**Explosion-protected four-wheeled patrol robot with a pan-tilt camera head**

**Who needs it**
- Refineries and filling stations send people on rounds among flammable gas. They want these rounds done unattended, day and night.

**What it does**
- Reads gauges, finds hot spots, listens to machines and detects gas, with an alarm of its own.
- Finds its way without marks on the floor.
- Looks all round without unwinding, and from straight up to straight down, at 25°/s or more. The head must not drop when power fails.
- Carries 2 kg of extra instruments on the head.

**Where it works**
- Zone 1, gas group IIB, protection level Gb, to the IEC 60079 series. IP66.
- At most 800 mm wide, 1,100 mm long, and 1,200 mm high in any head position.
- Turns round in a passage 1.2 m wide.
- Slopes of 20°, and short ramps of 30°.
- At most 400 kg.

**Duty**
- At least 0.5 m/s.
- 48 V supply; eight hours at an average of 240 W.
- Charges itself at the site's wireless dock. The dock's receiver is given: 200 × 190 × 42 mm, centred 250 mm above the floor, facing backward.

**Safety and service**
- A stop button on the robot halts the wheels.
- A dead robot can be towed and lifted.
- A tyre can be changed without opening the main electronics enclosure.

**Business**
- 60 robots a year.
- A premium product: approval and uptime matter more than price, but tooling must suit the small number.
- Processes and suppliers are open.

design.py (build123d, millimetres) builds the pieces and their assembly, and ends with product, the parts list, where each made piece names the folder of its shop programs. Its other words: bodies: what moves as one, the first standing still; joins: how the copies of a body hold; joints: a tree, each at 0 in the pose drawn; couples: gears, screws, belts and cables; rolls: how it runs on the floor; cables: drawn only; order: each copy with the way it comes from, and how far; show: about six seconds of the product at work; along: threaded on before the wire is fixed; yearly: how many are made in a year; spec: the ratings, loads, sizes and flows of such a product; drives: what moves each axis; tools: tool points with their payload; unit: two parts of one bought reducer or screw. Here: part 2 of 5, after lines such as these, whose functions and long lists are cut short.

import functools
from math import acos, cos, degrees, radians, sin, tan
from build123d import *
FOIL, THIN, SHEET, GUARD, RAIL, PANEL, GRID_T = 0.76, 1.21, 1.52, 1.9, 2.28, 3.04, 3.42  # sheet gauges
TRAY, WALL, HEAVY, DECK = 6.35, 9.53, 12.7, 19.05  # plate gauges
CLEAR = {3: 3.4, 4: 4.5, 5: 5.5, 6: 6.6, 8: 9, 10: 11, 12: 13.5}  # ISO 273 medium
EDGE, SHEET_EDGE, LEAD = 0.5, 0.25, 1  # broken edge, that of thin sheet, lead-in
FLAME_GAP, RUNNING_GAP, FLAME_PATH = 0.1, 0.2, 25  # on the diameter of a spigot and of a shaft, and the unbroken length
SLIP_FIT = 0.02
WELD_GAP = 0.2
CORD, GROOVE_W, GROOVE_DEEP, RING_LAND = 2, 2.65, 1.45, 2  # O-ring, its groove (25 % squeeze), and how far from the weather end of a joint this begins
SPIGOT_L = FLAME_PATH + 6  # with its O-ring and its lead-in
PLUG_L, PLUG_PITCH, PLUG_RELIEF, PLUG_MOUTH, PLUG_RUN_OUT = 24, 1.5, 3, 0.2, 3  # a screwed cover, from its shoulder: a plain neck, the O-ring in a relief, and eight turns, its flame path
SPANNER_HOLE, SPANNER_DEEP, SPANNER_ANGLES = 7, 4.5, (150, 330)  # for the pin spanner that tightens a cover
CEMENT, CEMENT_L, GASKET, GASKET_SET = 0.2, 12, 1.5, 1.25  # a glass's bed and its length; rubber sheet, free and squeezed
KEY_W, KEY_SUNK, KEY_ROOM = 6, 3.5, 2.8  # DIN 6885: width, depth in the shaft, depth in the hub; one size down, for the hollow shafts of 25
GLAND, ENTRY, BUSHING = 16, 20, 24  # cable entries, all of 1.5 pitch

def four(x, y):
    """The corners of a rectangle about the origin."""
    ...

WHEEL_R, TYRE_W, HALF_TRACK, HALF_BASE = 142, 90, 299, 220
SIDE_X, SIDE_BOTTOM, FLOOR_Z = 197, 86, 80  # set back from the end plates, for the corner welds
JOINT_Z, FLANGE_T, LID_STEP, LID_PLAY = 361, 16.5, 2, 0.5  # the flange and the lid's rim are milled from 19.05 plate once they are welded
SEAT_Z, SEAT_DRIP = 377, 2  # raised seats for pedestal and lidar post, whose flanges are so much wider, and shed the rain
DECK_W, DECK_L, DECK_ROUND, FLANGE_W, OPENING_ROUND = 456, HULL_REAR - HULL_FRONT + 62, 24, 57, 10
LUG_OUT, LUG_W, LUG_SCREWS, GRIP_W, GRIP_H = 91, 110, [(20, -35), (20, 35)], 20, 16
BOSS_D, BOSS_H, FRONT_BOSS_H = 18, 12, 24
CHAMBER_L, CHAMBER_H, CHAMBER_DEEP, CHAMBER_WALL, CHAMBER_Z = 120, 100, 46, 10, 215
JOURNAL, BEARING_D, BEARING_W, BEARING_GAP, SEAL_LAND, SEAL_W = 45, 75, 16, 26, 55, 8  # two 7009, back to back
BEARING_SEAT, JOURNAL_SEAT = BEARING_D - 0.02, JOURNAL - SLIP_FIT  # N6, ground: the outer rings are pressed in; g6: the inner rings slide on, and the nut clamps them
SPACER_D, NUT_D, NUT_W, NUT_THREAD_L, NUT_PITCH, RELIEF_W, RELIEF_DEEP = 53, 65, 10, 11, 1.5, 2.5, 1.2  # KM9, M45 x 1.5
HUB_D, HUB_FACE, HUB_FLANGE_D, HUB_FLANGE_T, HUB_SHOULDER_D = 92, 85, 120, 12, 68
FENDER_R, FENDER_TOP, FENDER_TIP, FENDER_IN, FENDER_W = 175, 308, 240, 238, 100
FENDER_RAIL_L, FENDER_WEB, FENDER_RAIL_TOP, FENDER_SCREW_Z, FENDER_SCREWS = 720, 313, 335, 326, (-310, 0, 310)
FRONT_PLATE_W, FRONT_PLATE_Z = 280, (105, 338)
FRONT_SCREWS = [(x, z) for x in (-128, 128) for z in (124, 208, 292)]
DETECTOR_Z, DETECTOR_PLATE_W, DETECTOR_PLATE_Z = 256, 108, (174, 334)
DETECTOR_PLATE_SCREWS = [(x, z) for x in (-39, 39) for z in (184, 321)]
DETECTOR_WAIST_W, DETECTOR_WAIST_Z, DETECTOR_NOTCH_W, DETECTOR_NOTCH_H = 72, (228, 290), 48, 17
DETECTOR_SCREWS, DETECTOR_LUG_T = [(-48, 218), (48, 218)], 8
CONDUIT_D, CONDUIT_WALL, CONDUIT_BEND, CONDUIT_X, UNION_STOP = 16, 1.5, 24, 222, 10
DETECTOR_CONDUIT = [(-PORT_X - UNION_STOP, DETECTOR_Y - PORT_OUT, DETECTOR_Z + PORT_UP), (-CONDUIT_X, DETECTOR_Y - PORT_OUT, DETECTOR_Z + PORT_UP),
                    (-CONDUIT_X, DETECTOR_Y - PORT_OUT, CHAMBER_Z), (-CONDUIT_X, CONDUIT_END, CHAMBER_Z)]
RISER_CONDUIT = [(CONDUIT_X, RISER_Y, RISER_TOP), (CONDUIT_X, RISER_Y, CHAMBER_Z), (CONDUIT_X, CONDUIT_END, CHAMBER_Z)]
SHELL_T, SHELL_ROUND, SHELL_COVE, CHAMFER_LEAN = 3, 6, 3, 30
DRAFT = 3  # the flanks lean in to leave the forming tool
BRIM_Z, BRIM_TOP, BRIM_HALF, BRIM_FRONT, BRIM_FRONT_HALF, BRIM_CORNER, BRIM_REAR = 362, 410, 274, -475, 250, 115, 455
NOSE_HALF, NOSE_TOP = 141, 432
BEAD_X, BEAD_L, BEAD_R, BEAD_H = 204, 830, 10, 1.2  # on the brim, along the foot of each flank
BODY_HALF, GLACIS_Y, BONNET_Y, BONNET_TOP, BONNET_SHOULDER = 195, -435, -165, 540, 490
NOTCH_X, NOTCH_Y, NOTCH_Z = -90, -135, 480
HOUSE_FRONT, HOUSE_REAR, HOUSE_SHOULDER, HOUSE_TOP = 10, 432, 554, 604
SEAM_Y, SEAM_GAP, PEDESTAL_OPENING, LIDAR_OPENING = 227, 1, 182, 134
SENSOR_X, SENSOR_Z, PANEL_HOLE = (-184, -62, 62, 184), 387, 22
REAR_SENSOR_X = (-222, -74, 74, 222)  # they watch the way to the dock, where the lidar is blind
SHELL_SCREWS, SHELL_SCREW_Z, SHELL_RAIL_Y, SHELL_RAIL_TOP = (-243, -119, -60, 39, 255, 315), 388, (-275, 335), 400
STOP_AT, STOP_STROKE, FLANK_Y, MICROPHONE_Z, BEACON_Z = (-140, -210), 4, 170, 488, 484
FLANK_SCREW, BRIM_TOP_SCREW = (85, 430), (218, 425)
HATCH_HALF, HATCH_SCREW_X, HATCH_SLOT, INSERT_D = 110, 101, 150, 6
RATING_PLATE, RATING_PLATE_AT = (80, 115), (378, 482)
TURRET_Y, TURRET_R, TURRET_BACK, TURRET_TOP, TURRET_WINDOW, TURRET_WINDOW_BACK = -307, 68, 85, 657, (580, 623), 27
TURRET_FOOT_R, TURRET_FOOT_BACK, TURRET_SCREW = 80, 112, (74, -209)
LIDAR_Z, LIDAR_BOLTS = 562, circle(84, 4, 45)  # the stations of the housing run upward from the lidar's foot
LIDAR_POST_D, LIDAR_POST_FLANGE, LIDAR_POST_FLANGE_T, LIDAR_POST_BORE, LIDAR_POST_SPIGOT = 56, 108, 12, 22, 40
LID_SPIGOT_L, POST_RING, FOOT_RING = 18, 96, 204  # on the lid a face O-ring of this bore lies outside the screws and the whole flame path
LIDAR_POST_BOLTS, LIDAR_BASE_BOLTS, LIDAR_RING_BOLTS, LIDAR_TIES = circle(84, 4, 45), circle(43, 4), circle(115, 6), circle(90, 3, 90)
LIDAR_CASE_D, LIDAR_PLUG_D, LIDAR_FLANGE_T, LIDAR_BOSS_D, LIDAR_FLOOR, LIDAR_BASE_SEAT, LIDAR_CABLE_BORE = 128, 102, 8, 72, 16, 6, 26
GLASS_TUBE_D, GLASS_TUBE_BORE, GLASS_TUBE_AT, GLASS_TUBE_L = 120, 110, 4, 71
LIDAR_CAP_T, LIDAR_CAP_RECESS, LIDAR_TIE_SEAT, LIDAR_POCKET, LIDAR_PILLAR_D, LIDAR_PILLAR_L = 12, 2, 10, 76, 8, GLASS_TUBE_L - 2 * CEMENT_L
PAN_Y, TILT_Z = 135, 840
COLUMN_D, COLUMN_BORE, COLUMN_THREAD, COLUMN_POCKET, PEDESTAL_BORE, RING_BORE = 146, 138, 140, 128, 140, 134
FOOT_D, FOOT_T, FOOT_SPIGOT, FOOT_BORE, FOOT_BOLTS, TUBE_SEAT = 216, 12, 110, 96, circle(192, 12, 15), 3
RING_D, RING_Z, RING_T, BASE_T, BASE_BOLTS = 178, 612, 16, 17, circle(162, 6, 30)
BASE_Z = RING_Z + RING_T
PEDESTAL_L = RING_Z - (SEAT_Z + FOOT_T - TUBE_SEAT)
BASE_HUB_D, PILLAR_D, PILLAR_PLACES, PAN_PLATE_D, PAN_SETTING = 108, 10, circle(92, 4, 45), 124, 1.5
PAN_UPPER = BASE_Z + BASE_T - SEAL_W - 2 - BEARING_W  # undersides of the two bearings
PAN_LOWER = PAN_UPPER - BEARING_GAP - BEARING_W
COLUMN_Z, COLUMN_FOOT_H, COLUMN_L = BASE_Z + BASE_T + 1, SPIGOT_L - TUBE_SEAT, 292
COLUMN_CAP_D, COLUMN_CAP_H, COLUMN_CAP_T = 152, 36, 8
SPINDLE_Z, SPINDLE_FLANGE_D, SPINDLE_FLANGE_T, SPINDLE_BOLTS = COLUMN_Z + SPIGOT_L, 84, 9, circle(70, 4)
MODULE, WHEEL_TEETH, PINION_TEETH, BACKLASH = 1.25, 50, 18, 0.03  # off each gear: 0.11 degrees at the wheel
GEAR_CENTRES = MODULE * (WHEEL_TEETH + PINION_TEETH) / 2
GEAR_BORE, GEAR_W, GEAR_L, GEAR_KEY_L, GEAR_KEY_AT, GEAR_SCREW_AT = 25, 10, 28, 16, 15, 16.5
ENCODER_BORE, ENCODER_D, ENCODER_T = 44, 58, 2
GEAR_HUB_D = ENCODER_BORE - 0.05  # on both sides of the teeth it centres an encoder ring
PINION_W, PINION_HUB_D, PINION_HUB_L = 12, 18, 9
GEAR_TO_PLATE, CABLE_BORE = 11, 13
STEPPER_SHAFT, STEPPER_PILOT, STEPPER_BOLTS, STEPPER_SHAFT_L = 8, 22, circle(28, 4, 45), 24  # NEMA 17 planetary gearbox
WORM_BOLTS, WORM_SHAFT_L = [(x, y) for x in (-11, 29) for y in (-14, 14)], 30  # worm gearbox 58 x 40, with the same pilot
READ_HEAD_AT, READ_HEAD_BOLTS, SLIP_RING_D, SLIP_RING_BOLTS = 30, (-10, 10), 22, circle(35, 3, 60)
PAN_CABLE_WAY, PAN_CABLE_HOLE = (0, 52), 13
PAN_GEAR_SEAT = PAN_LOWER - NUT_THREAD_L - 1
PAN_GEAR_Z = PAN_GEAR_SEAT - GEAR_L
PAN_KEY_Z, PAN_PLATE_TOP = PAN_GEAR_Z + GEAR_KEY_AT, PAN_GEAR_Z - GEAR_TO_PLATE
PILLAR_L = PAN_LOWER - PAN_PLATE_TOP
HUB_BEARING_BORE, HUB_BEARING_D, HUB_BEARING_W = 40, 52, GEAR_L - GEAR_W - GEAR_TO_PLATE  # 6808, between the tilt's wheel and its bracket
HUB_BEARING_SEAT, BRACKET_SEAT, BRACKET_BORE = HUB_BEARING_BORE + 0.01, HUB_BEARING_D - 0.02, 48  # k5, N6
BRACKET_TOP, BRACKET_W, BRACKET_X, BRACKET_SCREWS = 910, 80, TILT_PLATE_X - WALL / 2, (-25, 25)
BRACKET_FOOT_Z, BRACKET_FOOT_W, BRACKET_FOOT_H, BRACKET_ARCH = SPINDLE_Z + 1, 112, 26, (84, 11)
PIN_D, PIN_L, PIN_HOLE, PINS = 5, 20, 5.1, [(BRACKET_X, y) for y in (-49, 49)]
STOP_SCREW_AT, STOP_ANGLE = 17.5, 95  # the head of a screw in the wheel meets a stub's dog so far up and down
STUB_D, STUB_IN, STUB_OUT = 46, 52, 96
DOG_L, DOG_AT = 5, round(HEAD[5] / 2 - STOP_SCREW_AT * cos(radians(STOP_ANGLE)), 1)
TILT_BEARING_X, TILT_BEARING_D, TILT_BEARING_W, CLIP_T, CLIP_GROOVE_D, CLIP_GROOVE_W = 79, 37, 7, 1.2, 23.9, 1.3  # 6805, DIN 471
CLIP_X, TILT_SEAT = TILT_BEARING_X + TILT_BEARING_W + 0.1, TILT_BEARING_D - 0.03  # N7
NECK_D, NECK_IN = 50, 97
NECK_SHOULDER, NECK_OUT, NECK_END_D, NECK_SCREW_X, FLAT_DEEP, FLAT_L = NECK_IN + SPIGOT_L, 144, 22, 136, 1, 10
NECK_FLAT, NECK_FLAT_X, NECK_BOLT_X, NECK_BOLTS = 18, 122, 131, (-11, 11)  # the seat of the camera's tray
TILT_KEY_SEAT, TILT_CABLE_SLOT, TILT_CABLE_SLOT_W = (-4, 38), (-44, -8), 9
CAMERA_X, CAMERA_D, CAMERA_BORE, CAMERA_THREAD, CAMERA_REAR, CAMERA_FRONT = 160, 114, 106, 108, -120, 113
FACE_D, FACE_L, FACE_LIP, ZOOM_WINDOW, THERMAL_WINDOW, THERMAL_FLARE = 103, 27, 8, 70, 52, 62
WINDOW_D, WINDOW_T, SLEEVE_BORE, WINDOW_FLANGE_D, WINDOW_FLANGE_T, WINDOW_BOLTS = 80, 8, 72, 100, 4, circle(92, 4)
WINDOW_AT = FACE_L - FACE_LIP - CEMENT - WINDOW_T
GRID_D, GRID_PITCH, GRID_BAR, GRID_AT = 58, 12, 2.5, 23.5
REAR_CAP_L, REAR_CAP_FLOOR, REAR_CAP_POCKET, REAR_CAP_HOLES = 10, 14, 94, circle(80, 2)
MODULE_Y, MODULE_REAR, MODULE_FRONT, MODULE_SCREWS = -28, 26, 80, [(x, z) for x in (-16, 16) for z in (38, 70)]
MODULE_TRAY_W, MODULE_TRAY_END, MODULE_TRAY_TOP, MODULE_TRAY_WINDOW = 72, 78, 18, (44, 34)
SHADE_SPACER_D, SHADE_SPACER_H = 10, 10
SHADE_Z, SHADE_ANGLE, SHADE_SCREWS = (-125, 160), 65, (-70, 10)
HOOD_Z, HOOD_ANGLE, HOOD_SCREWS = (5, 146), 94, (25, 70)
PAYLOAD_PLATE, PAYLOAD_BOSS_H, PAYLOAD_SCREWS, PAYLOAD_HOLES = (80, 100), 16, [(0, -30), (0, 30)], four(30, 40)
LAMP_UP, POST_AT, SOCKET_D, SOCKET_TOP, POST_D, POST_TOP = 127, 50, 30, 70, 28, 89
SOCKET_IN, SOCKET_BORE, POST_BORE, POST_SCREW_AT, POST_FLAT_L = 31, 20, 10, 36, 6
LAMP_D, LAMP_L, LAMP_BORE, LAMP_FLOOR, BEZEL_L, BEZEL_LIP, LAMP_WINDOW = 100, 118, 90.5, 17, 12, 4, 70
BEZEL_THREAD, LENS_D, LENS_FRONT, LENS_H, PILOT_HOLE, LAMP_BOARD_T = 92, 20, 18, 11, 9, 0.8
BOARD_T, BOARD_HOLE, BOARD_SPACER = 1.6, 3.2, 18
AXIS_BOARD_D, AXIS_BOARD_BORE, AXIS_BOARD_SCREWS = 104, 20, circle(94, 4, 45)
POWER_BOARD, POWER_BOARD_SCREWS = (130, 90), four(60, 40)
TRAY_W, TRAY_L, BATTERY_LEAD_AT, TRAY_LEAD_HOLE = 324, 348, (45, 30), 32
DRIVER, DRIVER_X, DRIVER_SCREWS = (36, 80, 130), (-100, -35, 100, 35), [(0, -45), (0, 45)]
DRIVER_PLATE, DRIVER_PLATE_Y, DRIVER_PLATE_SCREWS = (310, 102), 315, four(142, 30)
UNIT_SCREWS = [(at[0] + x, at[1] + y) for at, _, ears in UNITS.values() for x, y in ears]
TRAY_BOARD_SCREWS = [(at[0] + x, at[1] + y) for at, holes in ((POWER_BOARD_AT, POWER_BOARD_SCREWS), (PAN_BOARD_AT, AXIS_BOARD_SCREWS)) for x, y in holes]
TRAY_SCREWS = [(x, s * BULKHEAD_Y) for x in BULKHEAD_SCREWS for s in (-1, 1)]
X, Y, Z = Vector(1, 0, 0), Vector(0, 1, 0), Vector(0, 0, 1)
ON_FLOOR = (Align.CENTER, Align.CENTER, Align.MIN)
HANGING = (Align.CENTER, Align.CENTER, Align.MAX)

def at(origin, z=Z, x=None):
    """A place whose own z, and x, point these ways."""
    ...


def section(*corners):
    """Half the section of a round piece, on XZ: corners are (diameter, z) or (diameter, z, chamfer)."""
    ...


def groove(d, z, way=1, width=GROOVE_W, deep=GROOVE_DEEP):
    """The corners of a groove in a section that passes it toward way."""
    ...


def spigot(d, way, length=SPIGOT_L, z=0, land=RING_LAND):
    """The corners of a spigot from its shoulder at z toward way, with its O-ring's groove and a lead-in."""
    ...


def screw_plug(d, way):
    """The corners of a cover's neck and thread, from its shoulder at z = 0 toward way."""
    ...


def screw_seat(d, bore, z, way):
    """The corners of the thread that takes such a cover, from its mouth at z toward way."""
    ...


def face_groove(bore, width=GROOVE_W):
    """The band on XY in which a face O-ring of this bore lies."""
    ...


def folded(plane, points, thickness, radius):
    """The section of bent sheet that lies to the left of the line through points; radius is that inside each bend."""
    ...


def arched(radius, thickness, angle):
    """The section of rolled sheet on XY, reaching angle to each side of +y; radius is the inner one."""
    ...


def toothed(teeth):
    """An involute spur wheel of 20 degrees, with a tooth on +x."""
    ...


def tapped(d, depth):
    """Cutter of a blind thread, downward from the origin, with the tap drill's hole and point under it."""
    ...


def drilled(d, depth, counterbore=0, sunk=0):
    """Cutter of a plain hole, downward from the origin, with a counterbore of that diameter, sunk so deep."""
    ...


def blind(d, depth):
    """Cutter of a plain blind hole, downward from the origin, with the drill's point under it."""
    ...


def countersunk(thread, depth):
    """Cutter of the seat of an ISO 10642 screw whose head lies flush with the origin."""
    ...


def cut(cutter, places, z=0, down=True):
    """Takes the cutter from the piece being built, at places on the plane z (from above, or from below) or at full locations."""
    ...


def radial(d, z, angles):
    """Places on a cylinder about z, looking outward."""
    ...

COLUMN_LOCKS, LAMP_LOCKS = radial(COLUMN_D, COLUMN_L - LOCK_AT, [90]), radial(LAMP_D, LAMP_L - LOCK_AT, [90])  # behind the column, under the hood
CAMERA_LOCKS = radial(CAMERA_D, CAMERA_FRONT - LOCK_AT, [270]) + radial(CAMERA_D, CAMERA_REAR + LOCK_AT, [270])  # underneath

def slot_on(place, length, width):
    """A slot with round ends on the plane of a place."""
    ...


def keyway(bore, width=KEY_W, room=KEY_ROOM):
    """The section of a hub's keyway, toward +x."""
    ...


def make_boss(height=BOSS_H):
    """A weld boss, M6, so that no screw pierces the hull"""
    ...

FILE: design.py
def make_fender_rail(brushed=True):
    """A Z-section: its upper leg is screwed to the hull, its lower leg is the cheek to which two fenders are welded."""
    leg = SIDE_X + BOSS_H
    with BuildPart() as part:
        extrude(folded(Plane.XZ, [(leg, FENDER_RAIL_TOP), (leg, FENDER_WEB - RAIL), (FENDER_IN - RAIL, FENDER_WEB - RAIL), (FENDER_IN - RAIL, FENDER_TIP - 4)], RAIL, RAIL), FENDER_RAIL_L / 2, both=True)
        with BuildSketch(Plane.YZ.offset(FENDER_IN)):
            with Locations((0, FENDER_TIP)):
                RectangleRounded(CHAMBER_L + 30, 90, 10)  # room for the terminal chamber
        extrude(amount=-RAIL, mode=Mode.SUBTRACT)
        if brushed:
            skin = [edge for face in part.faces() if face.area > 1.2 * RAIL * FENDER_RAIL_L for edge in face.edges()]
            chamfer([edge for edge in skin if skin.count(edge) == 1], SHEET_EDGE)
        cut(drilled(CLEAR[6], RAIL), [at((leg + RAIL, y, FENDER_SCREW_Z), X) for y in FENDER_SCREWS])
    return part.part


def make_front_plate():
    with BuildPart() as part:
        with BuildSketch():
            with Locations((0, sum(FRONT_PLATE_Z) / 2)):
                RectangleRounded(FRONT_PLATE_W, FRONT_PLATE_Z[1] - FRONT_PLATE_Z[0], 5)
        extrude(amount=TRAY)
        cut(drilled(CLEAR[6], TRAY), FRONT_SCREWS, TRAY)
        cut(drilled(5, TRAY), DETECTOR_PLATE_SCREWS + DETECTOR_SCREWS, TRAY)
    return part.part


def make_detector_plate():
    with BuildPart() as part:
        with BuildSketch():
            with Locations((0, sum(DETECTOR_PLATE_Z) / 2)):
                RectangleRounded(DETECTOR_PLATE_W, DETECTOR_PLATE_Z[1] - DETECTOR_PLATE_Z[0], 3)
            with Locations(*[(s * DETECTOR_PLATE_W / 2, sum(DETECTOR_WAIST_Z) / 2) for s in (-1, 1)]):
                RectangleRounded(DETECTOR_PLATE_W - DETECTOR_WAIST_W, DETECTOR_WAIST_Z[1] - DETECTOR_WAIST_Z[0], 5, mode=Mode.SUBTRACT)
            with Locations((0, DETECTOR_PLATE_Z[0])):
                RectangleRounded(DETECTOR_NOTCH_W, 2 * DETECTOR_NOTCH_H, 5, mode=Mode.SUBTRACT)
        extrude(amount=PANEL)
        cut(drilled(CLEAR[5], PANEL), DETECTOR_PLATE_SCREWS + DETECTOR_SCREWS, PANEL)
    return part.part


def make_conduit(corners):
    with BuildPart() as part:
        with BuildLine() as way:
            FilletPolyline(*corners, radius=CONDUIT_BEND)
        with BuildSketch(Plane(corners[0], z_dir=Vector(corners[1]) - Vector(corners[0]))):
            Circle(CONDUIT_D / 2)
            Circle(CONDUIT_D / 2 - CONDUIT_WALL, mode=Mode.SUBTRACT)
        sweep(path=way.wire())
    return part.part


def make_detector_conduit():
    return make_conduit(DETECTOR_CONDUIT)


def make_riser_conduit():
    return make_conduit(RISER_CONDUIT)


# ================================================================ shell
SLOPE = tan(radians(DRAFT))
GLACIS = Plane((0, GLACIS_Y, BRIM_TOP), x_dir=X, z_dir=(0, BRIM_TOP - BONNET_TOP, BONNET_Y - GLACIS_Y))
HOUSE_BROW = Plane((0, HOUSE_FRONT, HOUSE_SHOULDER), x_dir=X, z_dir=(0, -1, tan(radians(CHAMFER_LEAN))))
BROW_LONG = (HOUSE_TOP - HOUSE_SHOULDER) / cos(radians(CHAMFER_LEAN))


def facet(point, way, lean=DRAFT):
    """A wall through the point that faces that way in plan and leans inward; its y points up."""
    way = Vector(way).normalized()
    return Plane(point, x_dir=Z.cross(way), z_dir=way + Z * tan(radians(lean)))


def on_flank(side, y, z):
    return Location(facet((side * (BODY_HALF - (z - BRIM_TOP) * SLOPE), y, z), X * side))


def on_brim(point, way, z):
    """The place at height z above a point of the brim's lower edge."""
    return Location(facet(Vector(*point, z) - Vector(way).normalized() * (z - BRIM_Z) * SLOPE, way))


def on_glacis(x, y):
    return at((x, y, BRIM_TOP + (y - GLACIS_Y) * (BONNET_TOP - BRIM_TOP) / (BONNET_Y - GLACIS_Y)), GLACIS.z_dir)


def corner_way(side, end=-1):
    return side * BRIM_CORNER, end * (BRIM_HALF - BRIM_FRONT_HALF)


SENSOR_PLACES = [on_brim((x, BRIM_FRONT), -Y, SENSOR_Z) for x in SENSOR_X] + [on_brim((s * (BRIM_HALF + BRIM_FRONT_HALF) / 2, BRIM_FRONT + BRIM_CORNER / 2), corner_way(s), SENSOR_Z) for s in (-1, 1)]
REAR_SENSOR_PLACES = [on_brim((x, BRIM_REAR), Y, SENSOR_Z) for x in REAR_SENSOR_X]
SHELL_SCREW_PLACES = [on_brim((s * BRIM_HALF, y), X * s, SHELL_SCREW_Z) for s in (-1, 1) for y in SHELL_SCREWS]
HATCH_PLACES = [Location(HOUSE_BROW) * Pos(s * HATCH_SCREW_X, BROW_LONG / 2) for s in (-1, 1)] + [Pos(s * HATCH_SCREW_X, SEAM_Y - 15, HOUSE_TOP) for s in (-1, 1)]
TURRET_PLACES = [on_glacis(s * TURRET_SCREW[0], TURRET_SCREW[1]) for s in (-1, 1)]
FLANK_PLACES, BRIM_TOP_PLACES = [on_flank(s, *FLANK_SCREW) for s in (-1, 1)], [Pos(s * BRIM_TOP_SCREW[0], BRIM_TOP_SCREW[1], BRIM_TOP) for s in (-1, 1)]
FRONT_INSERTS = HATCH_PLACES + TURRET_PLACES + FLANK_PLACES
MICROPHONE_PLACE, BEACON_PLACE, STOP_PLACE = on_flank(1, FLANK_Y, MICROPHONE_Z), on_flank(-1, FLANK_Y, BEACON_Z), Pos(*STOP_AT, NOTCH_Z)


def faceted(planes, inset):
    """A block cut back to the planes, less inset."""
    with BuildPart() as part:
        with Locations((0, 0, BRIM_Z - 22)):
            Box(800, 1200, 320, align=ON_FLOOR)
        for plane in planes:
            split(bisect_by=plane.offset(-inset), keep=Keep.BOTTOM)
    return part.part


def creases(solid, hollow):
    """The sharp edges above the base, the hollow or the raised ones."""
    beside, found = {}, []
    for face in solid.faces():
        for edge in face.edges():
            beside.setdefault(edge, []).append(face)
    for edge, faces in beside.items():
        if len(faces) == 2 and (edge @ 0.5).Z > BRIM_Z - 20:
            a, b = (face.normal_at(edge @ 0.5) for face in faces)
            if a.dot(b) < 0.9999 and solid.is_inside(edge @ 0.5 + (a - b).normalized() * 0.2) == hollow:
                found.append(edge)
    return found


@functools.cache
def shell_form(inset):
    """The shell as one solid: brim with its beads, nose, bonnet with the stop button's notch, and rear house."""
    top, sides = Plane.XY.offset, (-1, 1)
    flanks = [Plane(on_flank(s, 0, BRIM_TOP)) for s in sides]
    shoulders = lambda z: [facet(on_flank(s, 0, z).position, X * s, CHAMFER_LEAN) for s in sides]
    front, bonnet_end = facet((0, BRIM_FRONT, BRIM_Z), -Y), facet((0, PAN_Y, BRIM_TOP), Y)
    bonnet = [*flanks, GLACIS, facet((0, GLACIS_Y - 20, BRIM_Z), -Y), bonnet_end]
    house_ends = [((0, HOUSE_FRONT, HOUSE_SHOULDER), -Y), ((0, HOUSE_REAR, HOUSE_SHOULDER), Y)]
    blocks = [
        [top(BRIM_TOP), front, facet((0, BRIM_REAR, BRIM_Z), Y), *(facet((s * BRIM_HALF, 0, BRIM_Z), X * s) for s in sides), 
         *(facet((s * BRIM_FRONT_HALF, y, BRIM_Z), corner_way(s, end)) for s in sides for end, y in zip(sides, (BRIM_FRONT, BRIM_REAR)))],
        [top(NOSE_TOP), front, facet((0, TURRET_Y, BRIM_TOP), Y), *(facet((s * NOSE_HALF, 0, BRIM_TOP), X * s) for s in sides)],
        [top(NOTCH_Z), *bonnet],
        [top(BONNET_TOP), *bonnet, *shoulders(BONNET_SHOULDER), facet((NOTCH_X, 0, NOTCH_Z), -X)],
        [top(BONNET_TOP), *flanks, *shoulders(BONNET_SHOULDER), facet((0, NOTCH_Y, NOTCH_Z), -Y), bonnet_end],
        [top(HOUSE_TOP), *flanks, *shoulders(HOUSE_SHOULDER), *(facet(*end, lean) for end in house_ends for lean in (DRAFT, CHAMFER_LEAN))],
    ]
    with BuildPart() as part:
        for planes in blocks:
            add(faceted(planes, inset))
        fillet(creases(part.solid(), True), SHELL_COVE + inset)
        fillet(creases(part.solid(), False), SHELL_ROUND - inset)
        for side in sides:
            middle = Vector(side * BEAD_X, 0, BRIM_TOP + BEAD_H - BEAD_R)
            with BuildSketch(Plane(middle)):
                SlotCenterToCenter(BEAD_L, 2 * (BEAD_R - inset), rotation=90)
                split(bisect_by=Plane.YZ)
            revolve(axis=Axis(middle, Y))
    return part.part


@functools.cache
def shell_skin():
    with BuildPart() as part:
        add(shell_form(0))
        add(shell_form(SHELL_T), mode=Mode.SUBTRACT)
        split(bisect_by=Plane.XY.offset(BRIM_Z))
        cut(drilled(CLEAR[5], SHELL_T + 1), SHELL_SCREW_PLACES)
    return part.part


def make_front_shell():
    """A cover only: rain that passes it runs off the lid. It lifts over the lidar and slides forward off the pedestal, with the head in place."""
    with BuildPart() as part:
        add(shell_skin())
        split(bisect_by=Plane((0, SEAM_Y, 0), z_dir=-Y))
        with BuildSketch(Plane.XY.offset(HOUSE_TOP + 1)):
            with Locations((0, PAN_Y + 60)):
                SlotCenterToCenter(120, PEDESTAL_OPENING, rotation=90)
        extrude(amount=-10, mode=Mode.SUBTRACT)
        cut(drilled(LIDAR_OPENING, BONNET_TOP - BRIM_TOP), [(0, TURRET_Y)], BONNET_TOP)
        cut(drilled(PANEL_HOLE + 0.5, SHELL_T + 1), [*SENSOR_PLACES, MICROPHONE_PLACE, BEACON_PLACE, STOP_PLACE])
        cut(drilled(INSERT_D + 0.1, SHELL_T + 1), FRONT_INSERTS)
    return part.part


def make_rear_shell():
    with BuildPart() as part:
        add(shell_skin())
        split(bisect_by=Plane((0, SEAM_Y + SEAM_GAP, 0), z_dir=Y))
        cut(drilled(PANEL_HOLE + 0.5, SHELL_T + 1), REAR_SENSOR_PLACES)
        cut(drilled(INSERT_D + 0.1, SHELL_T + 1), BRIM_TOP_PLACES)
    return part.part


def make_shell_rail(side):
    """An angle on the lifting lugs, with clinch nuts for the screws of the brim"""
    heel = BRIM_HALF - SHELL_T / cos(radians(DRAFT)) + (BRIM_Z - JOINT_Z) * SLOPE
    points = [(side * (DECK_W / 2 + 8), JOINT_Z), (side * heel, JOINT_Z), (side * (heel - (SHELL_RAIL_TOP - JOINT_Z) * SLOPE), SHELL_RAIL_TOP)]
    with BuildPart() as part:
        extrude(folded(Plane.XZ.offset(-SHELL_RAIL_Y[0]), points[::side], RAIL, RAIL), SHELL_RAIL_Y[1] - SHELL_RAIL_Y[0], dir=Y)
        cut(drilled(CLEAR[6], RAIL), [(side * (DECK_W / 2 + x), axle + y) for axle in (-HALF_BASE, HALF_BASE) for x, y in LUG_SCREWS], JOINT_Z + RAIL)
        cut(drilled(6.4, SHELL_T + RAIL + 1), [p for p in SHELL_SCREW_PLACES if p.position.X * side > 0])
    return part.part


def make_left_shell_rail():
    return make_shell_rail(-1)


def make_right_shell_rail():
    return make_shell_rail(1)


def make_hatch():
    """Slides round the pedestal from the front and closes the opening that its ring has passed."""
    low, high = (HOUSE_BROW.from_local_coords((0, up, 0)) for up in (2, BROW_LONG))
    with BuildPart() as part:
        extrude(folded(Plane.YZ, [(low.Y, low.Z), (high.Y, high.Z), (SEAM_Y, HOUSE_TOP)], SHEET, SHELL_T), HATCH_HALF, both=True)
        with BuildSketch(Plane.XY.offset(HOUSE_TOP)):
            with Locations((0, PAN_Y + 60)):
                SlotCenterToCenter(120, HATCH_SLOT, rotation=90)
        extrude(amount=SHEET, mode=Mode.SUBTRACT)
        cut(drilled(CLEAR[4], SHEET), [p * Pos(0, 0, SHEET) for p in HATCH_PLACES])
    return part.part


def make_rating_plate():
    with BuildPart() as part:
        with BuildSketch():
            RectangleRounded(*RATING_PLATE, 4)
        extrude(amount=FOIL)
        chamfer(part.edges().group_by(Axis.Z)[-1], SHEET_EDGE)
    return part.part


def turret_outline(radius, back, corner):
    with BuildSketch(Plane((0, TURRET_Y, BRIM_TOP))) as sketch:
        Circle(radius)
        Rectangle(2 * radius, back, align=(Align.CENTER, Align.MIN))
        fillet(sketch.vertices().group_by(Axis.Y)[-1], corner)
    return sketch.sketch


def make_turret_cover():
    high = TURRET_TOP - BRIM_TOP
    with BuildPart() as part:
        extrude(turret_outline(TURRET_FOOT_R, TURRET_FOOT_BACK, 5), high)
        split(bisect_by=GLACIS.offset(SHELL_T), keep=Keep.BOTTOM)
        extrude(turret_outline(TURRET_R, TURRET_BACK, 8), high)
        fillet(part.edges().group_by(Axis.Z)[-1], SHELL_T)
        extrude(turret_outline(TURRET_R - SHELL_T, TURRET_BACK - SHELL_T, 8 - SHELL_T), high - SHELL_T, mode=Mode.SUBTRACT)
        split(bisect_by=GLACIS)
        with Locations((0, TURRET_Y + TURRET_WINDOW_BACK, TURRET_WINDOW[0])):
            Box(3 * TURRET_R, 2 * TURRET_R, TURRET_WINDOW[1] - TURRET_WINDOW[0], align=(Align.CENTER, Align.MAX, Align.MIN), mode=Mode.SUBTRACT)
        cut(drilled(CLEAR[4], SHELL_T + 1), [p * Pos(0, 0, SHELL_T) for p in TURRET_PLACES])
    return part.part


# ================================================================ lidar housing
def make_lidar_post():
    """Hollow, for the lidar's leads, which are potted in it; z = 0 lies on the lid's seat"""
    d, plug, top = LIDAR_POST_D - FLAME_GAP, LIDAR_POST_SPIGOT - FLAME_GAP, LIDAR_Z - LIDAR_FLOOR - SEAT_Z
    with BuildPart() as part:
        revolve(section((LIDAR_POST_BORE, -LID_SPIGOT_L, LEAD), (plug, -LID_SPIGOT_L, LEAD), (plug, 0), (LIDAR_POST_FLANGE, 0, EDGE), (LIDAR_POST_FLANGE, LIDAR_POST_FLANGE_T, LEAD),
                        (d + 4, LIDAR_POST_FLANGE_T), (d, LIDAR_POST_FLANGE_T + 2), *spigot(LIDAR_POST_D, 1, z=top - SPIGOT_L), (LIDAR_POST_BORE, top, LEAD)), Axis.Z)
        extrude(face_groove(POST_RING), GROOVE_DEEP, dir=Z, mode=Mode.SUBTRACT)
        cut(drilled(CLEAR[6], LIDAR_POST_FLANGE_T), LIDAR_POST_BOLTS, LIDAR_POST_FLANGE_T)
        cut(tapped(5, 12), LIDAR_BASE_BOLTS, top)
    return part.part


def make_lidar_base():
    """Sits over the post, and plugs the ring. The post's screws lie inside both flame paths, the ring's outside them"""
    flange, bottom = -SPIGOT_L - LIDAR_FLANGE_T, -LIDAR_FLOOR - SPIGOT_L
    with BuildPart() as part:
        revolve(section((LIDAR_POST_D, bottom, LEAD), (LIDAR_BOSS_D, bottom, LEAD), (LIDAR_BOSS_D, flange), (LIDAR_CASE_D, flange, LEAD), (LIDAR_CASE_D, -SPIGOT_L, EDGE), *spigot(LIDAR_PLUG_D, 1, z=-SPIGOT_L),
                        (LIDAR_CABLE_BORE, 0, EDGE), (LIDAR_CABLE_BORE, -LIDAR_FLOOR), (LIDAR_POST_D, -LIDAR_FLOOR)), Axis.Z)
        cut(drilled(CLEAR[5], LIDAR_FLOOR, 9.5, LIDAR_BASE_SEAT), LIDAR_BASE_BOLTS)
        cut(tapped(4, 10), LIDAR_BOLTS)
        cut(drilled(CLEAR[5], LIDAR_FLANGE_T), LIDAR_RING_BOLTS, flange, down=False)
    return part.part


def make_lidar_ring():
    """The glass tube is cemented on it, and lifts off with it"""
    seat, bed, top = GLASS_TUBE_BORE - 2 * CEMENT, GLASS_TUBE_AT - CEMENT, GLASS_TUBE_AT + CEMENT_L
    with BuildPart() as part:
        revolve(section((LIDAR_PLUG_D, -SPIGOT_L, LEAD), (LIDAR_CASE_D, -SPIGOT_L, EDGE), (LIDAR_CASE_D, bed, EDGE), (seat, bed), (seat, top, LEAD),
                        (LIDAR_POCKET, top, EDGE), (LIDAR_POCKET, LIDAR_TIE_SEAT), (LIDAR_PLUG_D, LIDAR_TIE_SEAT)), Axis.Z)
        cut(drilled(CLEAR[5], top - LIDAR_TIE_SEAT), LIDAR_TIES, top)
        cut(tapped(5, 14), LIDAR_RING_BOLTS, -SPIGOT_L, down=False)
    return part.part


def make_pillar(d, length):
    with BuildPart() as part:
        revolve(section((CLEAR[5], 0), (d, 0, EDGE), (d, length, EDGE), (CLEAR[5], length)), Axis.Z)
    return part.part


def make_lidar_pillar():
    """A tie draws the cap down on it from inside, so that neither glass nor cement bears the pull"""
    return make_pillar(LIDAR_PILLAR_D, LIDAR_PILLAR_L)


def make_lidar_cap():
    """z = 0 is the end of the glass tube, which is cemented on its spigot"""
    seat = GLASS_TUBE_BORE - 2 * CEMENT
    with BuildPart() as part:
        revolve(section((LIDAR_POCKET, -CEMENT_L, EDGE), (seat, -CEMENT_L, LEAD), (seat, CEMENT), (LIDAR_CASE_D, CEMENT, EDGE), (LIDAR_CASE_D, LIDAR_CAP_T, LEAD), (0, LIDAR_CAP_T),
                        (0, LIDAR_CAP_RECESS), (LIDAR_POCKET, LIDAR_CAP_RECESS)), Axis.Z)
        cut(tapped(5, 14), LIDAR_TIES, -CEMENT_L, down=False)
    return part.part


# ================================================================ trays and boards in the hull
def make_electronics_tray():
    with BuildPart() as part:
        with BuildSketch():
            RectangleRounded(TRAY_W, TRAY_L, 8)
            with Locations(BATTERY_LEAD_AT):
                Circle(TRAY_LEAD_HOLE / 2, mode=Mode.SUBTRACT)
        extrude(amount=TRAY)
        cut(drilled(CLEAR[5], TRAY), TRAY_SCREWS, TRAY)
        cut(drilled(4, TRAY), UNIT_SCREWS, TRAY)
        cut(drilled(3, TRAY), TRAY_BOARD_SCREWS, TRAY)
    return part.part


def make_driver_plate():
    """Spreads the drivers' heat, and passes it to the floor by four bosses."""
    with BuildPart() as part:
        with BuildSketch():
            RectangleRounded(*DRIVER_PLATE, 8)
        extrude(amount=TRAY)
        cut(drilled(CLEAR[6], TRAY), DRIVER_PLATE_SCREWS, TRAY)
        cut(drilled(4, TRAY), [(x + u, v) for x in DRIVER_X for u, v in DRIVER_SCREWS], TRAY)
    return part.part

def make_power_board():
    with BuildPart() as part:
        Box(*POWER_BOARD, BOARD_T, align=ON_FLOOR)
        cut(drilled(BOARD_HOLE, BOARD_T), POWER_BOARD_SCREWS, BOARD_T)
    return part.part


def make_axis_board():
    """Drives one stepper and reads its encoder; the one in the column switches the lamps too."""
    with BuildPart() as part:
        Cylinder(AXIS_BOARD_D / 2, BOARD_T, align=ON_FLOOR)
        cut(drilled(AXIS_BOARD_BORE, BOARD_T), [(0, 0)], BOARD_T)
        cut(drilled(BOARD_HOLE, BOARD_T), AXIS_BOARD_SCREWS, BOARD_T)
    return part.part


# ================================================================ pedestal and pan
def make_pedestal_foot():
    """Bolted to the lid under the shell. Its floor parts the pedestal from the hull, and takes a potted bushing"""
    seat, plug, floor = COLUMN_D + WELD_GAP, FOOT_SPIGOT - FLAME_GAP, FOOT_T - TUBE_SEAT
    with BuildPart() as part:
        revolve(section((BUSHING, 0), (FOOT_BORE, 0), (FOOT_BORE, -LID_SPIGOT_L, LEAD), (plug, -LID_SPIGOT_L, LEAD), (plug, 0), (FOOT_D, 0, EDGE), (FOOT_D, FOOT_T, LEAD),
                        (seat, FOOT_T), (seat, floor), (BUSHING, floor)), Axis.Z)
        extrude(face_groove(FOOT_RING), GROOVE_DEEP, dir=Z, mode=Mode.SUBTRACT)
        cut(drilled(CLEAR[6], FOOT_T), FOOT_BOLTS, FOOT_T)
    return part.part


def make_pedestal_tube():
    with BuildPart() as part:
        Cylinder(COLUMN_D / 2, PEDESTAL_L, align=ON_FLOOR)
        Cylinder(PEDESTAL_BORE / 2, PEDESTAL_L, align=ON_FLOOR, mode=Mode.SUBTRACT)
    return part.part


def make_pedestal_ring():
    """z = 0 lies on the tube; its skirt enters this, and lengthens the flame path round the pan base."""
    skirt, bottom = PEDESTAL_BORE - WELD_GAP, RING_T - SPIGOT_L
    with BuildPart() as part:
        revolve(section((RING_BORE, bottom, EDGE), (skirt, bottom, LEAD), (skirt, 0), (RING_D, 0, LEAD), (RING_D, RING_T, EDGE), (RING_BORE, RING_T, LEAD)), Axis.Z)
        cut(drilled(6, RING_T), BASE_BOLTS, RING_T)
    return part.part


def make_pan_base():
    """z = 0 lies on the pedestal's ring. Between its bearings the bore makes a flame path round the spacer."""
    upper, bottom = PAN_UPPER - BASE_Z, PAN_LOWER - BASE_Z
    lower, path = bottom + BEARING_W, SPACER_D + RUNNING_GAP
    with BuildPart() as part:
        revolve(section((BEARING_SEAT, bottom, LEAD), (BASE_HUB_D, bottom, EDGE), (BASE_HUB_D, -SPIGOT_L), *spigot(RING_BORE, -1)[::-1], (RING_D, 0, EDGE), (RING_D, BASE_T, LEAD),
                        (BEARING_SEAT, BASE_T, LEAD), (BEARING_SEAT, upper), (HUB_SHOULDER_D, upper), (HUB_SHOULDER_D, upper - EDGE), (path, upper - EDGE),
                        (path, lower + EDGE), (HUB_SHOULDER_D, lower + EDGE), (HUB_SHOULDER_D, lower), (BEARING_SEAT, lower)), Axis.Z)
        cut(drilled(CLEAR[6], BASE_T, 11, 6.5), BASE_BOLTS, BASE_T)
        cut(tapped(5, 13), PILLAR_PLACES, bottom, down=False)
    return part.part


def make_pan_spindle():
    """Hollow, for the head's cable; z = 0 lies on the floor of the column's foot"""
    shoulder, nut, seat, end = (z - SPINDLE_Z for z in (PAN_UPPER + BEARING_W, PAN_LOWER, PAN_GEAR_SEAT, PAN_GEAR_Z - ENCODER_T))
    land, gear = SEAL_LAND - SLIP_FIT, GEAR_BORE - SLIP_FIT
    with BuildPart() as part:
        revolve(section((CABLE_BORE, end, EDGE), (gear, end, LEAD), (gear, seat), (JOURNAL_SEAT, seat, LEAD), *groove(JOURNAL_SEAT, nut, 1, RELIEF_W, RELIEF_DEEP), (JOURNAL_SEAT, shoulder),
                        (land, shoulder, 1.5), *groove(land, RING_LAND - SPIGOT_L), (land, 0), (SPINDLE_FLANGE_D, 0, EDGE), (SPINDLE_FLANGE_D, SPINDLE_FLANGE_T, EDGE), (CABLE_BORE, SPINDLE_FLANGE_T, LEAD)), Axis.Z)
        extrude(slot_on(at((GEAR_BORE / 2, 0, PAN_KEY_Z - SPINDLE_Z), X, Z), GEAR_KEY_L, KEY_W), -KEY_SUNK, mode=Mode.SUBTRACT)
        cut(drilled(CLEAR[5], SPINDLE_FLANGE_T), SPINDLE_BOLTS, SPINDLE_FLANGE_T)
    return part.part


def make_pan_pillar():
    return make_pillar(PILLAR_D, PILLAR_L)


def make_pan_plate():
    """Carries the pan motor, the slip ring and the read head. On the bench it is slid in its slots until the teeth run without play"""
    with BuildPart() as part:
        Cylinder(PAN_PLATE_D / 2, PANEL, align=HANGING)
        cut(drilled(STEPPER_PILOT + 0.1, PANEL), [(GEAR_CENTRES, 0)])
        cut(drilled(CLEAR[3], PANEL), [(GEAR_CENTRES + x, y) for x, y in STEPPER_BOLTS] + [(x, READ_HEAD_AT) for x in READ_HEAD_BOLTS])
        cut(drilled(SLIP_RING_D + 0.5, PANEL), [(0, 0)])
        cut(drilled(PAN_CABLE_HOLE, PANEL), [PAN_CABLE_WAY])
        cut(drilled(3, PANEL), SLIP_RING_BOLTS[::2])
        for place in PILLAR_PLACES:
            extrude(slot_on(Pos(*place), CLEAR[5] + PAN_SETTING, CLEAR[5]), -PANEL, mode=Mode.SUBTRACT)
    return part.part


def make_gear_wheel():
    """The same for pan and tilt; only the tilt uses its bearing seat and the thread for a stop screw"""
    low, seat = -ENCODER_T, GEAR_L - HUB_BEARING_W
    with BuildPart() as part:
        extrude(toothed(WHEEL_TEETH), GEAR_W, dir=Z)
        revolve(section((0, low), (GEAR_HUB_D, low, 0.3), (GEAR_HUB_D, seat, EDGE), (HUB_BEARING_SEAT, seat), (HUB_BEARING_SEAT, GEAR_L, EDGE), (0, GEAR_L)), Axis.Z)
        revolve(section((0, low), (GEAR_BORE + 2 * EDGE, low), (GEAR_BORE, low + EDGE), (GEAR_BORE, GEAR_L - EDGE), (GEAR_BORE + 2 * EDGE, GEAR_L), (0, GEAR_L)), Axis.Z, mode=Mode.SUBTRACT)
        extrude(keyway(GEAR_BORE), GEAR_L, both=True, mode=Mode.SUBTRACT)
        cut(drilled(5, GEAR_HUB_D / 2), radial(GEAR_HUB_D, GEAR_SCREW_AT, [0]))
        cut(tapped(5, 10), [(0, STOP_SCREW_AT)], low, down=False)
    return part.part


def make_pinion():
    """Its set screw bears on the flat of the gearbox's shaft"""
    with BuildPart() as part:
        extrude(toothed(PINION_TEETH), PINION_W, dir=Z)
        revolve(section((0, -PINION_HUB_L), (PINION_HUB_D, -PINION_HUB_L, EDGE), (PINION_HUB_D, 0), (0, 0)), Axis.Z)
        cut(drilled(STEPPER_SHAFT, PINION_W + PINION_HUB_L), [(0, 0)], PINION_W)
        cut(drilled(5, PINION_HUB_D / 2), radial(PINION_HUB_D, -PINION_HUB_L / 2, [0]))
    return part.part


# ================================================================ column and tilt
def make_column_foot():
    """z = 0 lies under the tube, which is welded on all round."""
    bottom, step = -COLUMN_FOOT_H, COLUMN_BORE - WELD_GAP
    with BuildPart() as part:
        revolve(section((SEAL_LAND, bottom), (COLUMN_D, bottom, LEAD), (COLUMN_D, 0, EDGE), (step, 0), (step, TUBE_SEAT, EDGE), (SEAL_LAND, TUBE_SEAT, LEAD)), Axis.Z)
        cut(tapped(5, 13), SPINDLE_BOLTS, TUBE_SEAT)
        cut(blind(PIN_D, PIN_L / 2 + 2), PINS, TUBE_SEAT)
    return part.part


def make_column_tube():
    with BuildPart() as part:
        revolve(section((COLUMN_BORE, 0), (COLUMN_D, 0, EDGE), (COLUMN_D, COLUMN_L, EDGE), *screw_seat(COLUMN_THREAD, COLUMN_BORE, COLUMN_L, -1)), Axis.Z)
        cut(drilled(STUB_D, 16), radial(COLUMN_D, TILT_Z - COLUMN_Z - COLUMN_FOOT_H, (0, 180)))
        cut(drilled(3, 4), COLUMN_LOCKS)
    return part.part


def make_column_cap():
    """z = 0 lies on the tube. It is screwed in last, and locked."""
    ceiling = COLUMN_CAP_H - COLUMN_CAP_T
    with BuildPart() as part:
        revolve(section((COLUMN_POCKET, -PLUG_L, EDGE), *screw_plug(COLUMN_THREAD, -1)[::-1], (COLUMN_CAP_D, 0, EDGE), (COLUMN_CAP_D, COLUMN_CAP_H), (0, COLUMN_CAP_H), (0, ceiling), (COLUMN_POCKET, ceiling)), Axis.Z)
        fillet(part.edges().filter_by(GeomType.CIRCLE).group_by(Axis.Z)[-1], 6)
        cut(blind(SPANNER_HOLE, SPANNER_DEEP), radial(COLUMN_CAP_D, ceiling / 2, [90]))
    return part.part


def make_tilt_stub():
    """Welded into the column with its dog, the tilt's end stop, to the front. From inside: dog, flame path, bearing, circlip, lip seal."""
    d, path, seat, end = STUB_D - WELD_GAP, GEAR_BORE + RUNNING_GAP, TILT_BEARING_X, STUB_IN - DOG_L
    with BuildPart() as part:
        revolve(section((path, end, EDGE), (d, end, LEAD), (d, STUB_OUT, LEAD), (TILT_SEAT, STUB_OUT, EDGE), (TILT_SEAT, seat), (32, seat), (32, seat - 1), (path, seat - 1)), Axis.Z)
        with Locations((0, DOG_AT, STUB_IN)):
            Box(STUB_D, STUB_D, DOG_L, align=(Align.CENTER, Align.MAX, Align.MAX), mode=Mode.SUBTRACT)
    return part.part


def make_tilt_shaft():
    """Hollow; the pods' cables enter by the slot on top. Each end, from outside in: O-ring, flame path, shoulder, a sunk flat for the set screw"""
    d, end = GEAR_BORE - SLIP_FIT, NECK_END_D - SLIP_FIT
    half = [*groove(d, CLIP_X, 1, CLIP_GROOVE_W, (d - CLIP_GROOVE_D) / 2), *groove(d, NECK_IN + RING_LAND), (d, NECK_SHOULDER, EDGE), (end, NECK_SHOULDER), (end, NECK_OUT, EDGE), (CABLE_BORE, NECK_OUT, LEAD)]
    with BuildPart() as part:
        revolve(section(*[(c[0], -c[1], *c[2:]) for c in half[::-1]], *half), Axis.Z)
        for (low, high), width, deep in ((TILT_KEY_SEAT, KEY_W, KEY_SUNK), (TILT_CABLE_SLOT, TILT_CABLE_SLOT_W, GEAR_BORE / 2)):
            extrude(slot_on(at((GEAR_BORE / 2, 0, (low + high) / 2), X, Z), high - low, width), -deep, mode=Mode.SUBTRACT)
        with Locations(*[(0, -NECK_END_D / 2, s * NECK_SCREW_X) for s in (-1, 1)]):
            Box(NECK_END_D, 2 * FLAT_DEEP, FLAT_L, mode=Mode.SUBTRACT)
    return part.part


def make_tilt_bracket():
    """Rides on the wheel's hub and pilots the worm motor, so that mesh and encoder gap are made, and checked, on the bench. Its legs slide over two pins, which take the torque.
    The origin is on the tilt axis, and x points up"""
    top, bottom, (arch_w, arch_h) = BRACKET_TOP - TILT_Z, BRACKET_FOOT_Z - TILT_Z, BRACKET_ARCH
    upward = (Align.MIN, Align.CENTER)
    with BuildPart() as part:
        with BuildSketch():
            with Locations((bottom, 0)):
                Rectangle(top - bottom, BRACKET_W, align=upward)
                Rectangle(BRACKET_FOOT_H, BRACKET_FOOT_W, align=upward)
                Rectangle(arch_h, arch_w, align=upward, mode=Mode.SUBTRACT)
        extrude(amount=-WALL)
        revolve(section((0, 0), (BRACKET_SEAT + 2 * EDGE, 0), (BRACKET_SEAT, -EDGE), (BRACKET_SEAT, -HUB_BEARING_W), (BRACKET_BORE, -HUB_BEARING_W), (BRACKET_BORE, -WALL), (0, -WALL)), Axis.Z, mode=Mode.SUBTRACT)
        cut(drilled(STEPPER_PILOT, WALL), [(-GEAR_CENTRES, 0)])
        cut(drilled(CLEAR[4], WALL), [(-GEAR_CENTRES - x, y) for x, y in WORM_BOLTS])
        cut(drilled(CLEAR[3], WALL), [(x, READ_HEAD_AT) for x in READ_HEAD_BOLTS])
        cut(tapped(5, 12), [at((top, y, -WALL / 2), X) for y in BRACKET_SCREWS])
        cut(blind(PIN_HOLE, 12), [at((bottom, y, -WALL / 2), -X) for _, y in PINS])
    return part.part


def make_board_deck():
    """Holds the column's axis board under the cap, where a hand reaches its plugs"""
    with BuildPart() as part:
        Cylinder(AXIS_BOARD_D / 2, TRAY, align=ON_FLOOR)
        cut(drilled(AXIS_BOARD_BORE + 2, TRAY), [(0, 0)], TRAY)
        cut(drilled(CLEAR[5], TRAY), [(BRACKET_X, y) for y in BRACKET_SCREWS], TRAY)
        cut(drilled(3, TRAY), AXIS_BOARD_SCREWS, TRAY)
    return part.part


# ================================================================ camera pods: z points forward, y up
def make_camera_tube(side):
    with BuildPart() as part:
        revolve(section(*screw_seat(CAMERA_THREAD, CAMERA_BORE, CAMERA_REAR, 1)[::-1], (CAMERA_D, CAMERA_REAR, EDGE), (CAMERA_D, CAMERA_FRONT, EDGE), *screw_seat(CAMERA_THREAD, CAMERA_BORE, CAMERA_FRONT, -1)), Axis.Z)
        cut(drilled(NECK_D, 18), [at((-side * CAMERA_D / 2, 0, 0), X * -side)])
        cut(drilled(SOCKET_D, 12), [at((0, CAMERA_D / 2, POST_AT), Y)])
        cut(drilled(3, 4), CAMERA_LOCKS)
    return part.part


def make_left_camera_tube():
    return make_camera_tube(-1)


def make_right_camera_tube():
    return make_camera_tube(1)


def make_camera_neck():
    """Reaches into the housing, so that its set screw lies behind the flame path; y points forward."""
    d = NECK_D - WELD_GAP
    with BuildPart() as part:
        revolve(section((GEAR_BORE, NECK_IN, LEAD), (d, NECK_IN, LEAD), (d, NECK_OUT, EDGE), (NECK_END_D, NECK_OUT, EDGE), (NECK_END_D, NECK_SHOULDER), (GEAR_BORE, NECK_SHOULDER)), Axis.Z)
        with Locations((0, NECK_FLAT, NECK_FLAT_X)):
            Box(NECK_D, NECK_D, NECK_D, align=(Align.CENTER, Align.MIN, Align.MIN), mode=Mode.SUBTRACT)
        cut(drilled(8, d / 2), radial(d, NECK_SCREW_X, [270]))
        cut(tapped(4, 8.5), [at((x, NECK_FLAT, NECK_BOLT_X), Y) for x in NECK_BOLTS])
    return part.part


def make_lamp_socket():
    """Its set screw lies inside the camera's housing, behind the flame path, and looks ahead."""
    d = SOCKET_D - WELD_GAP
    with BuildPart() as part:
        revolve(section((SOCKET_BORE, SOCKET_IN, EDGE), (d, SOCKET_IN, EDGE), (d, SOCKET_TOP, EDGE), (SOCKET_BORE, SOCKET_TOP, LEAD)), Axis.Z)
        cut(drilled(5, d / 2), radial(d, POST_SCREW_AT, [0]))
    return part.part


def make_shade_spacer():
    with BuildPart() as part:
        revolve(section((4, 0), (SHADE_SPACER_D, 0, EDGE), (SHADE_SPACER_D, SHADE_SPACER_H, 2), (4, SHADE_SPACER_H)), Axis.Z)
    return part.part


def make_hood_spacer():
    """Welded to a lamp; its thread is blind, so that no drill reaches the lamp's wall."""
    with BuildPart() as part:
        revolve(section((0, 0), (SHADE_SPACER_D, 0, EDGE), (SHADE_SPACER_D, SHADE_SPACER_H, 2), (0, SHADE_SPACER_H)), Axis.Z)
        cut(tapped(4, 6), [(0, 0)], SHADE_SPACER_H)
    return part.part


def make_payload_boss():
    """Welded under the zoom camera's housing, whose wall its screw does not reach"""
    return make_boss(PAYLOAD_BOSS_H)


def make_payload_plate():
    """Takes extra instruments on four threads, M5; z points away from the housing"""
    with BuildPart() as part:
        with BuildSketch():
            RectangleRounded(*PAYLOAD_PLATE, 5)
        extrude(amount=TRAY)
        chamfer(part.edges().filter_by(Plane.XY), EDGE)
        cut(countersunk(6, TRAY), PAYLOAD_SCREWS, TRAY)
        cut(drilled(5, TRAY), PAYLOAD_HOLES, TRAY)
    return part.part


def make_camera_face(outside, opening, spanner_holes):
    """A screwed front cover; z = 0 lies on the tube. The window is bedded in cement on the lip, from behind, and round its rim."""
    seat = WINDOW_D + 2 * CEMENT
    with BuildPart() as part:
        revolve(section((seat, -PLUG_L, EDGE), *screw_plug(CAMERA_THREAD, -1)[::-1], *outside, *opening, (seat, FACE_L - FACE_LIP)), Axis.Z)
        cut(tapped(3, 7), WINDOW_BOLTS, -PLUG_L, down=False)
        cut(blind(SPANNER_HOLE, SPANNER_DEEP), spanner_holes)
    return part.part


def make_zoom_face():
    return make_camera_face([(CAMERA_D, 0, EDGE), (CAMERA_D, 2), (FACE_D, FACE_L, LEAD)], [(ZOOM_WINDOW, FACE_L, LEAD), (ZOOM_WINDOW, FACE_L - FACE_LIP)], radial(CAMERA_D, 6, [270]))


def make_thermal_face():
    recess = GRID_D + CEMENT
    return make_camera_face([(CAMERA_D, 0, EDGE), (CAMERA_D, 4, 2), (FACE_D, 4), (FACE_D, FACE_L, LEAD)],
                            [(THERMAL_FLARE, FACE_L), (recess, FACE_L - 2), (recess, GRID_AT), (THERMAL_WINDOW, GRID_AT), (THERMAL_WINDOW, FACE_L - FACE_LIP)],
                            radial(FACE_D, FACE_L / 2, SPANNER_ANGLES))


def make_guard_grid():
    """Guards the germanium. It is bonded on a ledge, 4.7 clear of the window, and the blow of 7 J of IEC 60079-0 dents it by 3.5."""
    with BuildPart() as part:
        with BuildSketch(mode=Mode.PRIVATE) as meshes:
            with GridLocations(GRID_PITCH, GRID_PITCH, 5, 5):
                Rectangle(GRID_PITCH - GRID_BAR, GRID_PITCH - GRID_BAR)
            Circle(THERMAL_WINDOW / 2, mode=Mode.INTERSECT)
        with BuildSketch():
            Circle(GRID_D / 2)
            add(meshes.sketch, mode=Mode.SUBTRACT)
        extrude(amount=GRID_T)
    return part.part


def make_window_sleeve():
    """Seats on the face, and presses the cemented window through a gasket; z = 0 lies on the end of the face's thread"""
    reach = PLUG_L + WINDOW_AT - GASKET_SET
    with BuildPart() as part:
        revolve(section((SLEEVE_BORE, -WINDOW_FLANGE_T, EDGE), (WINDOW_FLANGE_D, -WINDOW_FLANGE_T, EDGE), (WINDOW_FLANGE_D, 0, EDGE), (WINDOW_D, 0), (WINDOW_D, reach, EDGE), (SLEEVE_BORE, reach, EDGE)), Axis.Z)
        cut(drilled(CLEAR[3], WINDOW_FLANGE_T), WINDOW_BOLTS, -WINDOW_FLANGE_T, down=False)
    return part.part


def make_window_gasket():
    with BuildPart() as part:
        with BuildSketch():
            Circle(WINDOW_D / 2)
            Circle(SLEEVE_BORE / 2, mode=Mode.SUBTRACT)
        extrude(amount=GASKET)
    return part.part


def make_camera_back():
    """A screwed cover; z = 0 lies on the tube's rear end."""
    floor = REAR_CAP_FLOOR - REAR_CAP_L
    with BuildPart() as part:
        revolve(section((0, -REAR_CAP_L), (CAMERA_D, -REAR_CAP_L, 3), (CAMERA_D, 0, EDGE), *screw_plug(CAMERA_THREAD, 1), (REAR_CAP_POCKET, PLUG_L, EDGE), (REAR_CAP_POCKET, floor), (0, floor)), Axis.Z)
        cut(blind(SPANNER_HOLE, SPANNER_DEEP), REAR_CAP_HOLES, -REAR_CAP_L, down=False)
    return part.part


def make_camera_tray():
    """Slides in from the front with its camera, and is screwed to the neck by one of its two horns; the plugs pass between these"""
    width, deep = MODULE_TRAY_WINDOW
    with BuildPart() as part:
        extrude(folded(Plane.YZ, [(MODULE_Y - PANEL, MODULE_TRAY_END), (MODULE_Y - PANEL, NECK_FLAT), (MODULE_TRAY_TOP, NECK_FLAT)], PANEL, 4), MODULE_TRAY_W / 2, both=True)
        with BuildSketch(Plane.XY.offset(NECK_FLAT)):
            with Locations((0, MODULE_TRAY_TOP)):
                RectangleRounded(width, 2 * deep, 4)
        extrude(amount=PANEL, mode=Mode.SUBTRACT)
        cut(drilled(CLEAR[4], PANEL), four(CAMERA_X - NECK_BOLT_X, NECK_BOLTS[1]), NECK_FLAT + PANEL)
        cut(drilled(CLEAR[3], PANEL), [at((x, MODULE_Y, z), Y) for x, z in MODULE_SCREWS])
    return part.part


def shade_radius(d):
    """The inside of a shade that lies on the spacers of a housing of diameter d."""
    return d / 2 + SHADE_SPACER_H + 0.05


def make_shade(d, span, angle, screws):
    radius = shade_radius(d)
    with BuildPart() as part:
        extrude(Plane.XY.offset(span[0]) * arched(radius, THIN, angle), span[1] - span[0], dir=Z)
        cut(drilled(CLEAR[4], 3), [at((0, radius + THIN, z), Y) for z in screws])
    return part.part


def make_sunshade():
    with BuildPart() as part:
        add(make_shade(CAMERA_D, SHADE_Z, SHADE_ANGLE, SHADE_SCREWS))
        chamfer([edge for face in part.faces().filter_by(GeomType.PLANE) for edge in face.edges()], SHEET_EDGE)
        cut(drilled(SOCKET_D + 2, 6), [at((0, shade_radius(CAMERA_D) + THIN, POST_AT), Y)])
    return part.part


def make_lamp_hood():
    return make_shade(LAMP_D, HOOD_Z, HOOD_ANGLE, HOOD_SCREWS)


# ================================================================ lamps: z = 0 at the back
def make_lamp_cup():
    with BuildPart() as part:
        revolve(section((0, 0), (LAMP_D, 0, 3), (LAMP_D, LAMP_L, EDGE), *screw_seat(BEZEL_THREAD, LAMP_BORE, LAMP_L, -1), (LAMP_BORE, LAMP_FLOOR), (0, LAMP_FLOOR)), Axis.Z)
        cut(tapped(6, 10), [(0, 0)], LAMP_FLOOR)
        cut(drilled(POST_D, 10), [at((0, -LAMP_D / 2, POST_AT), -Y)])
        cut(drilled(3, 4), LAMP_LOCKS)
    return part.part


def make_lamp_post():
    """Welded into the lamp from outside, by a fillet of 3 that ends 4 above its shoulder; shoulder and spigot are turned afterwards.
    It plugs into the camera's socket, where its flat aims the lamp; z is the height above the camera's axis."""
    d = POST_D - WELD_GAP
    with BuildPart() as part:
        revolve(section((POST_BORE, SOCKET_IN, LEAD), *spigot(SOCKET_BORE, -1, SOCKET_TOP - SOCKET_IN, SOCKET_TOP)[::-1], (d, SOCKET_TOP, EDGE), (d, POST_TOP, EDGE), (POST_BORE, POST_TOP, EDGE)), Axis.Z)
        with Locations((SOCKET_BORE / 2, 0, POST_SCREW_AT)):
            Box(2 * FLAT_DEEP, SOCKET_BORE, POST_FLAT_L, mode=Mode.SUBTRACT)
    return part.part
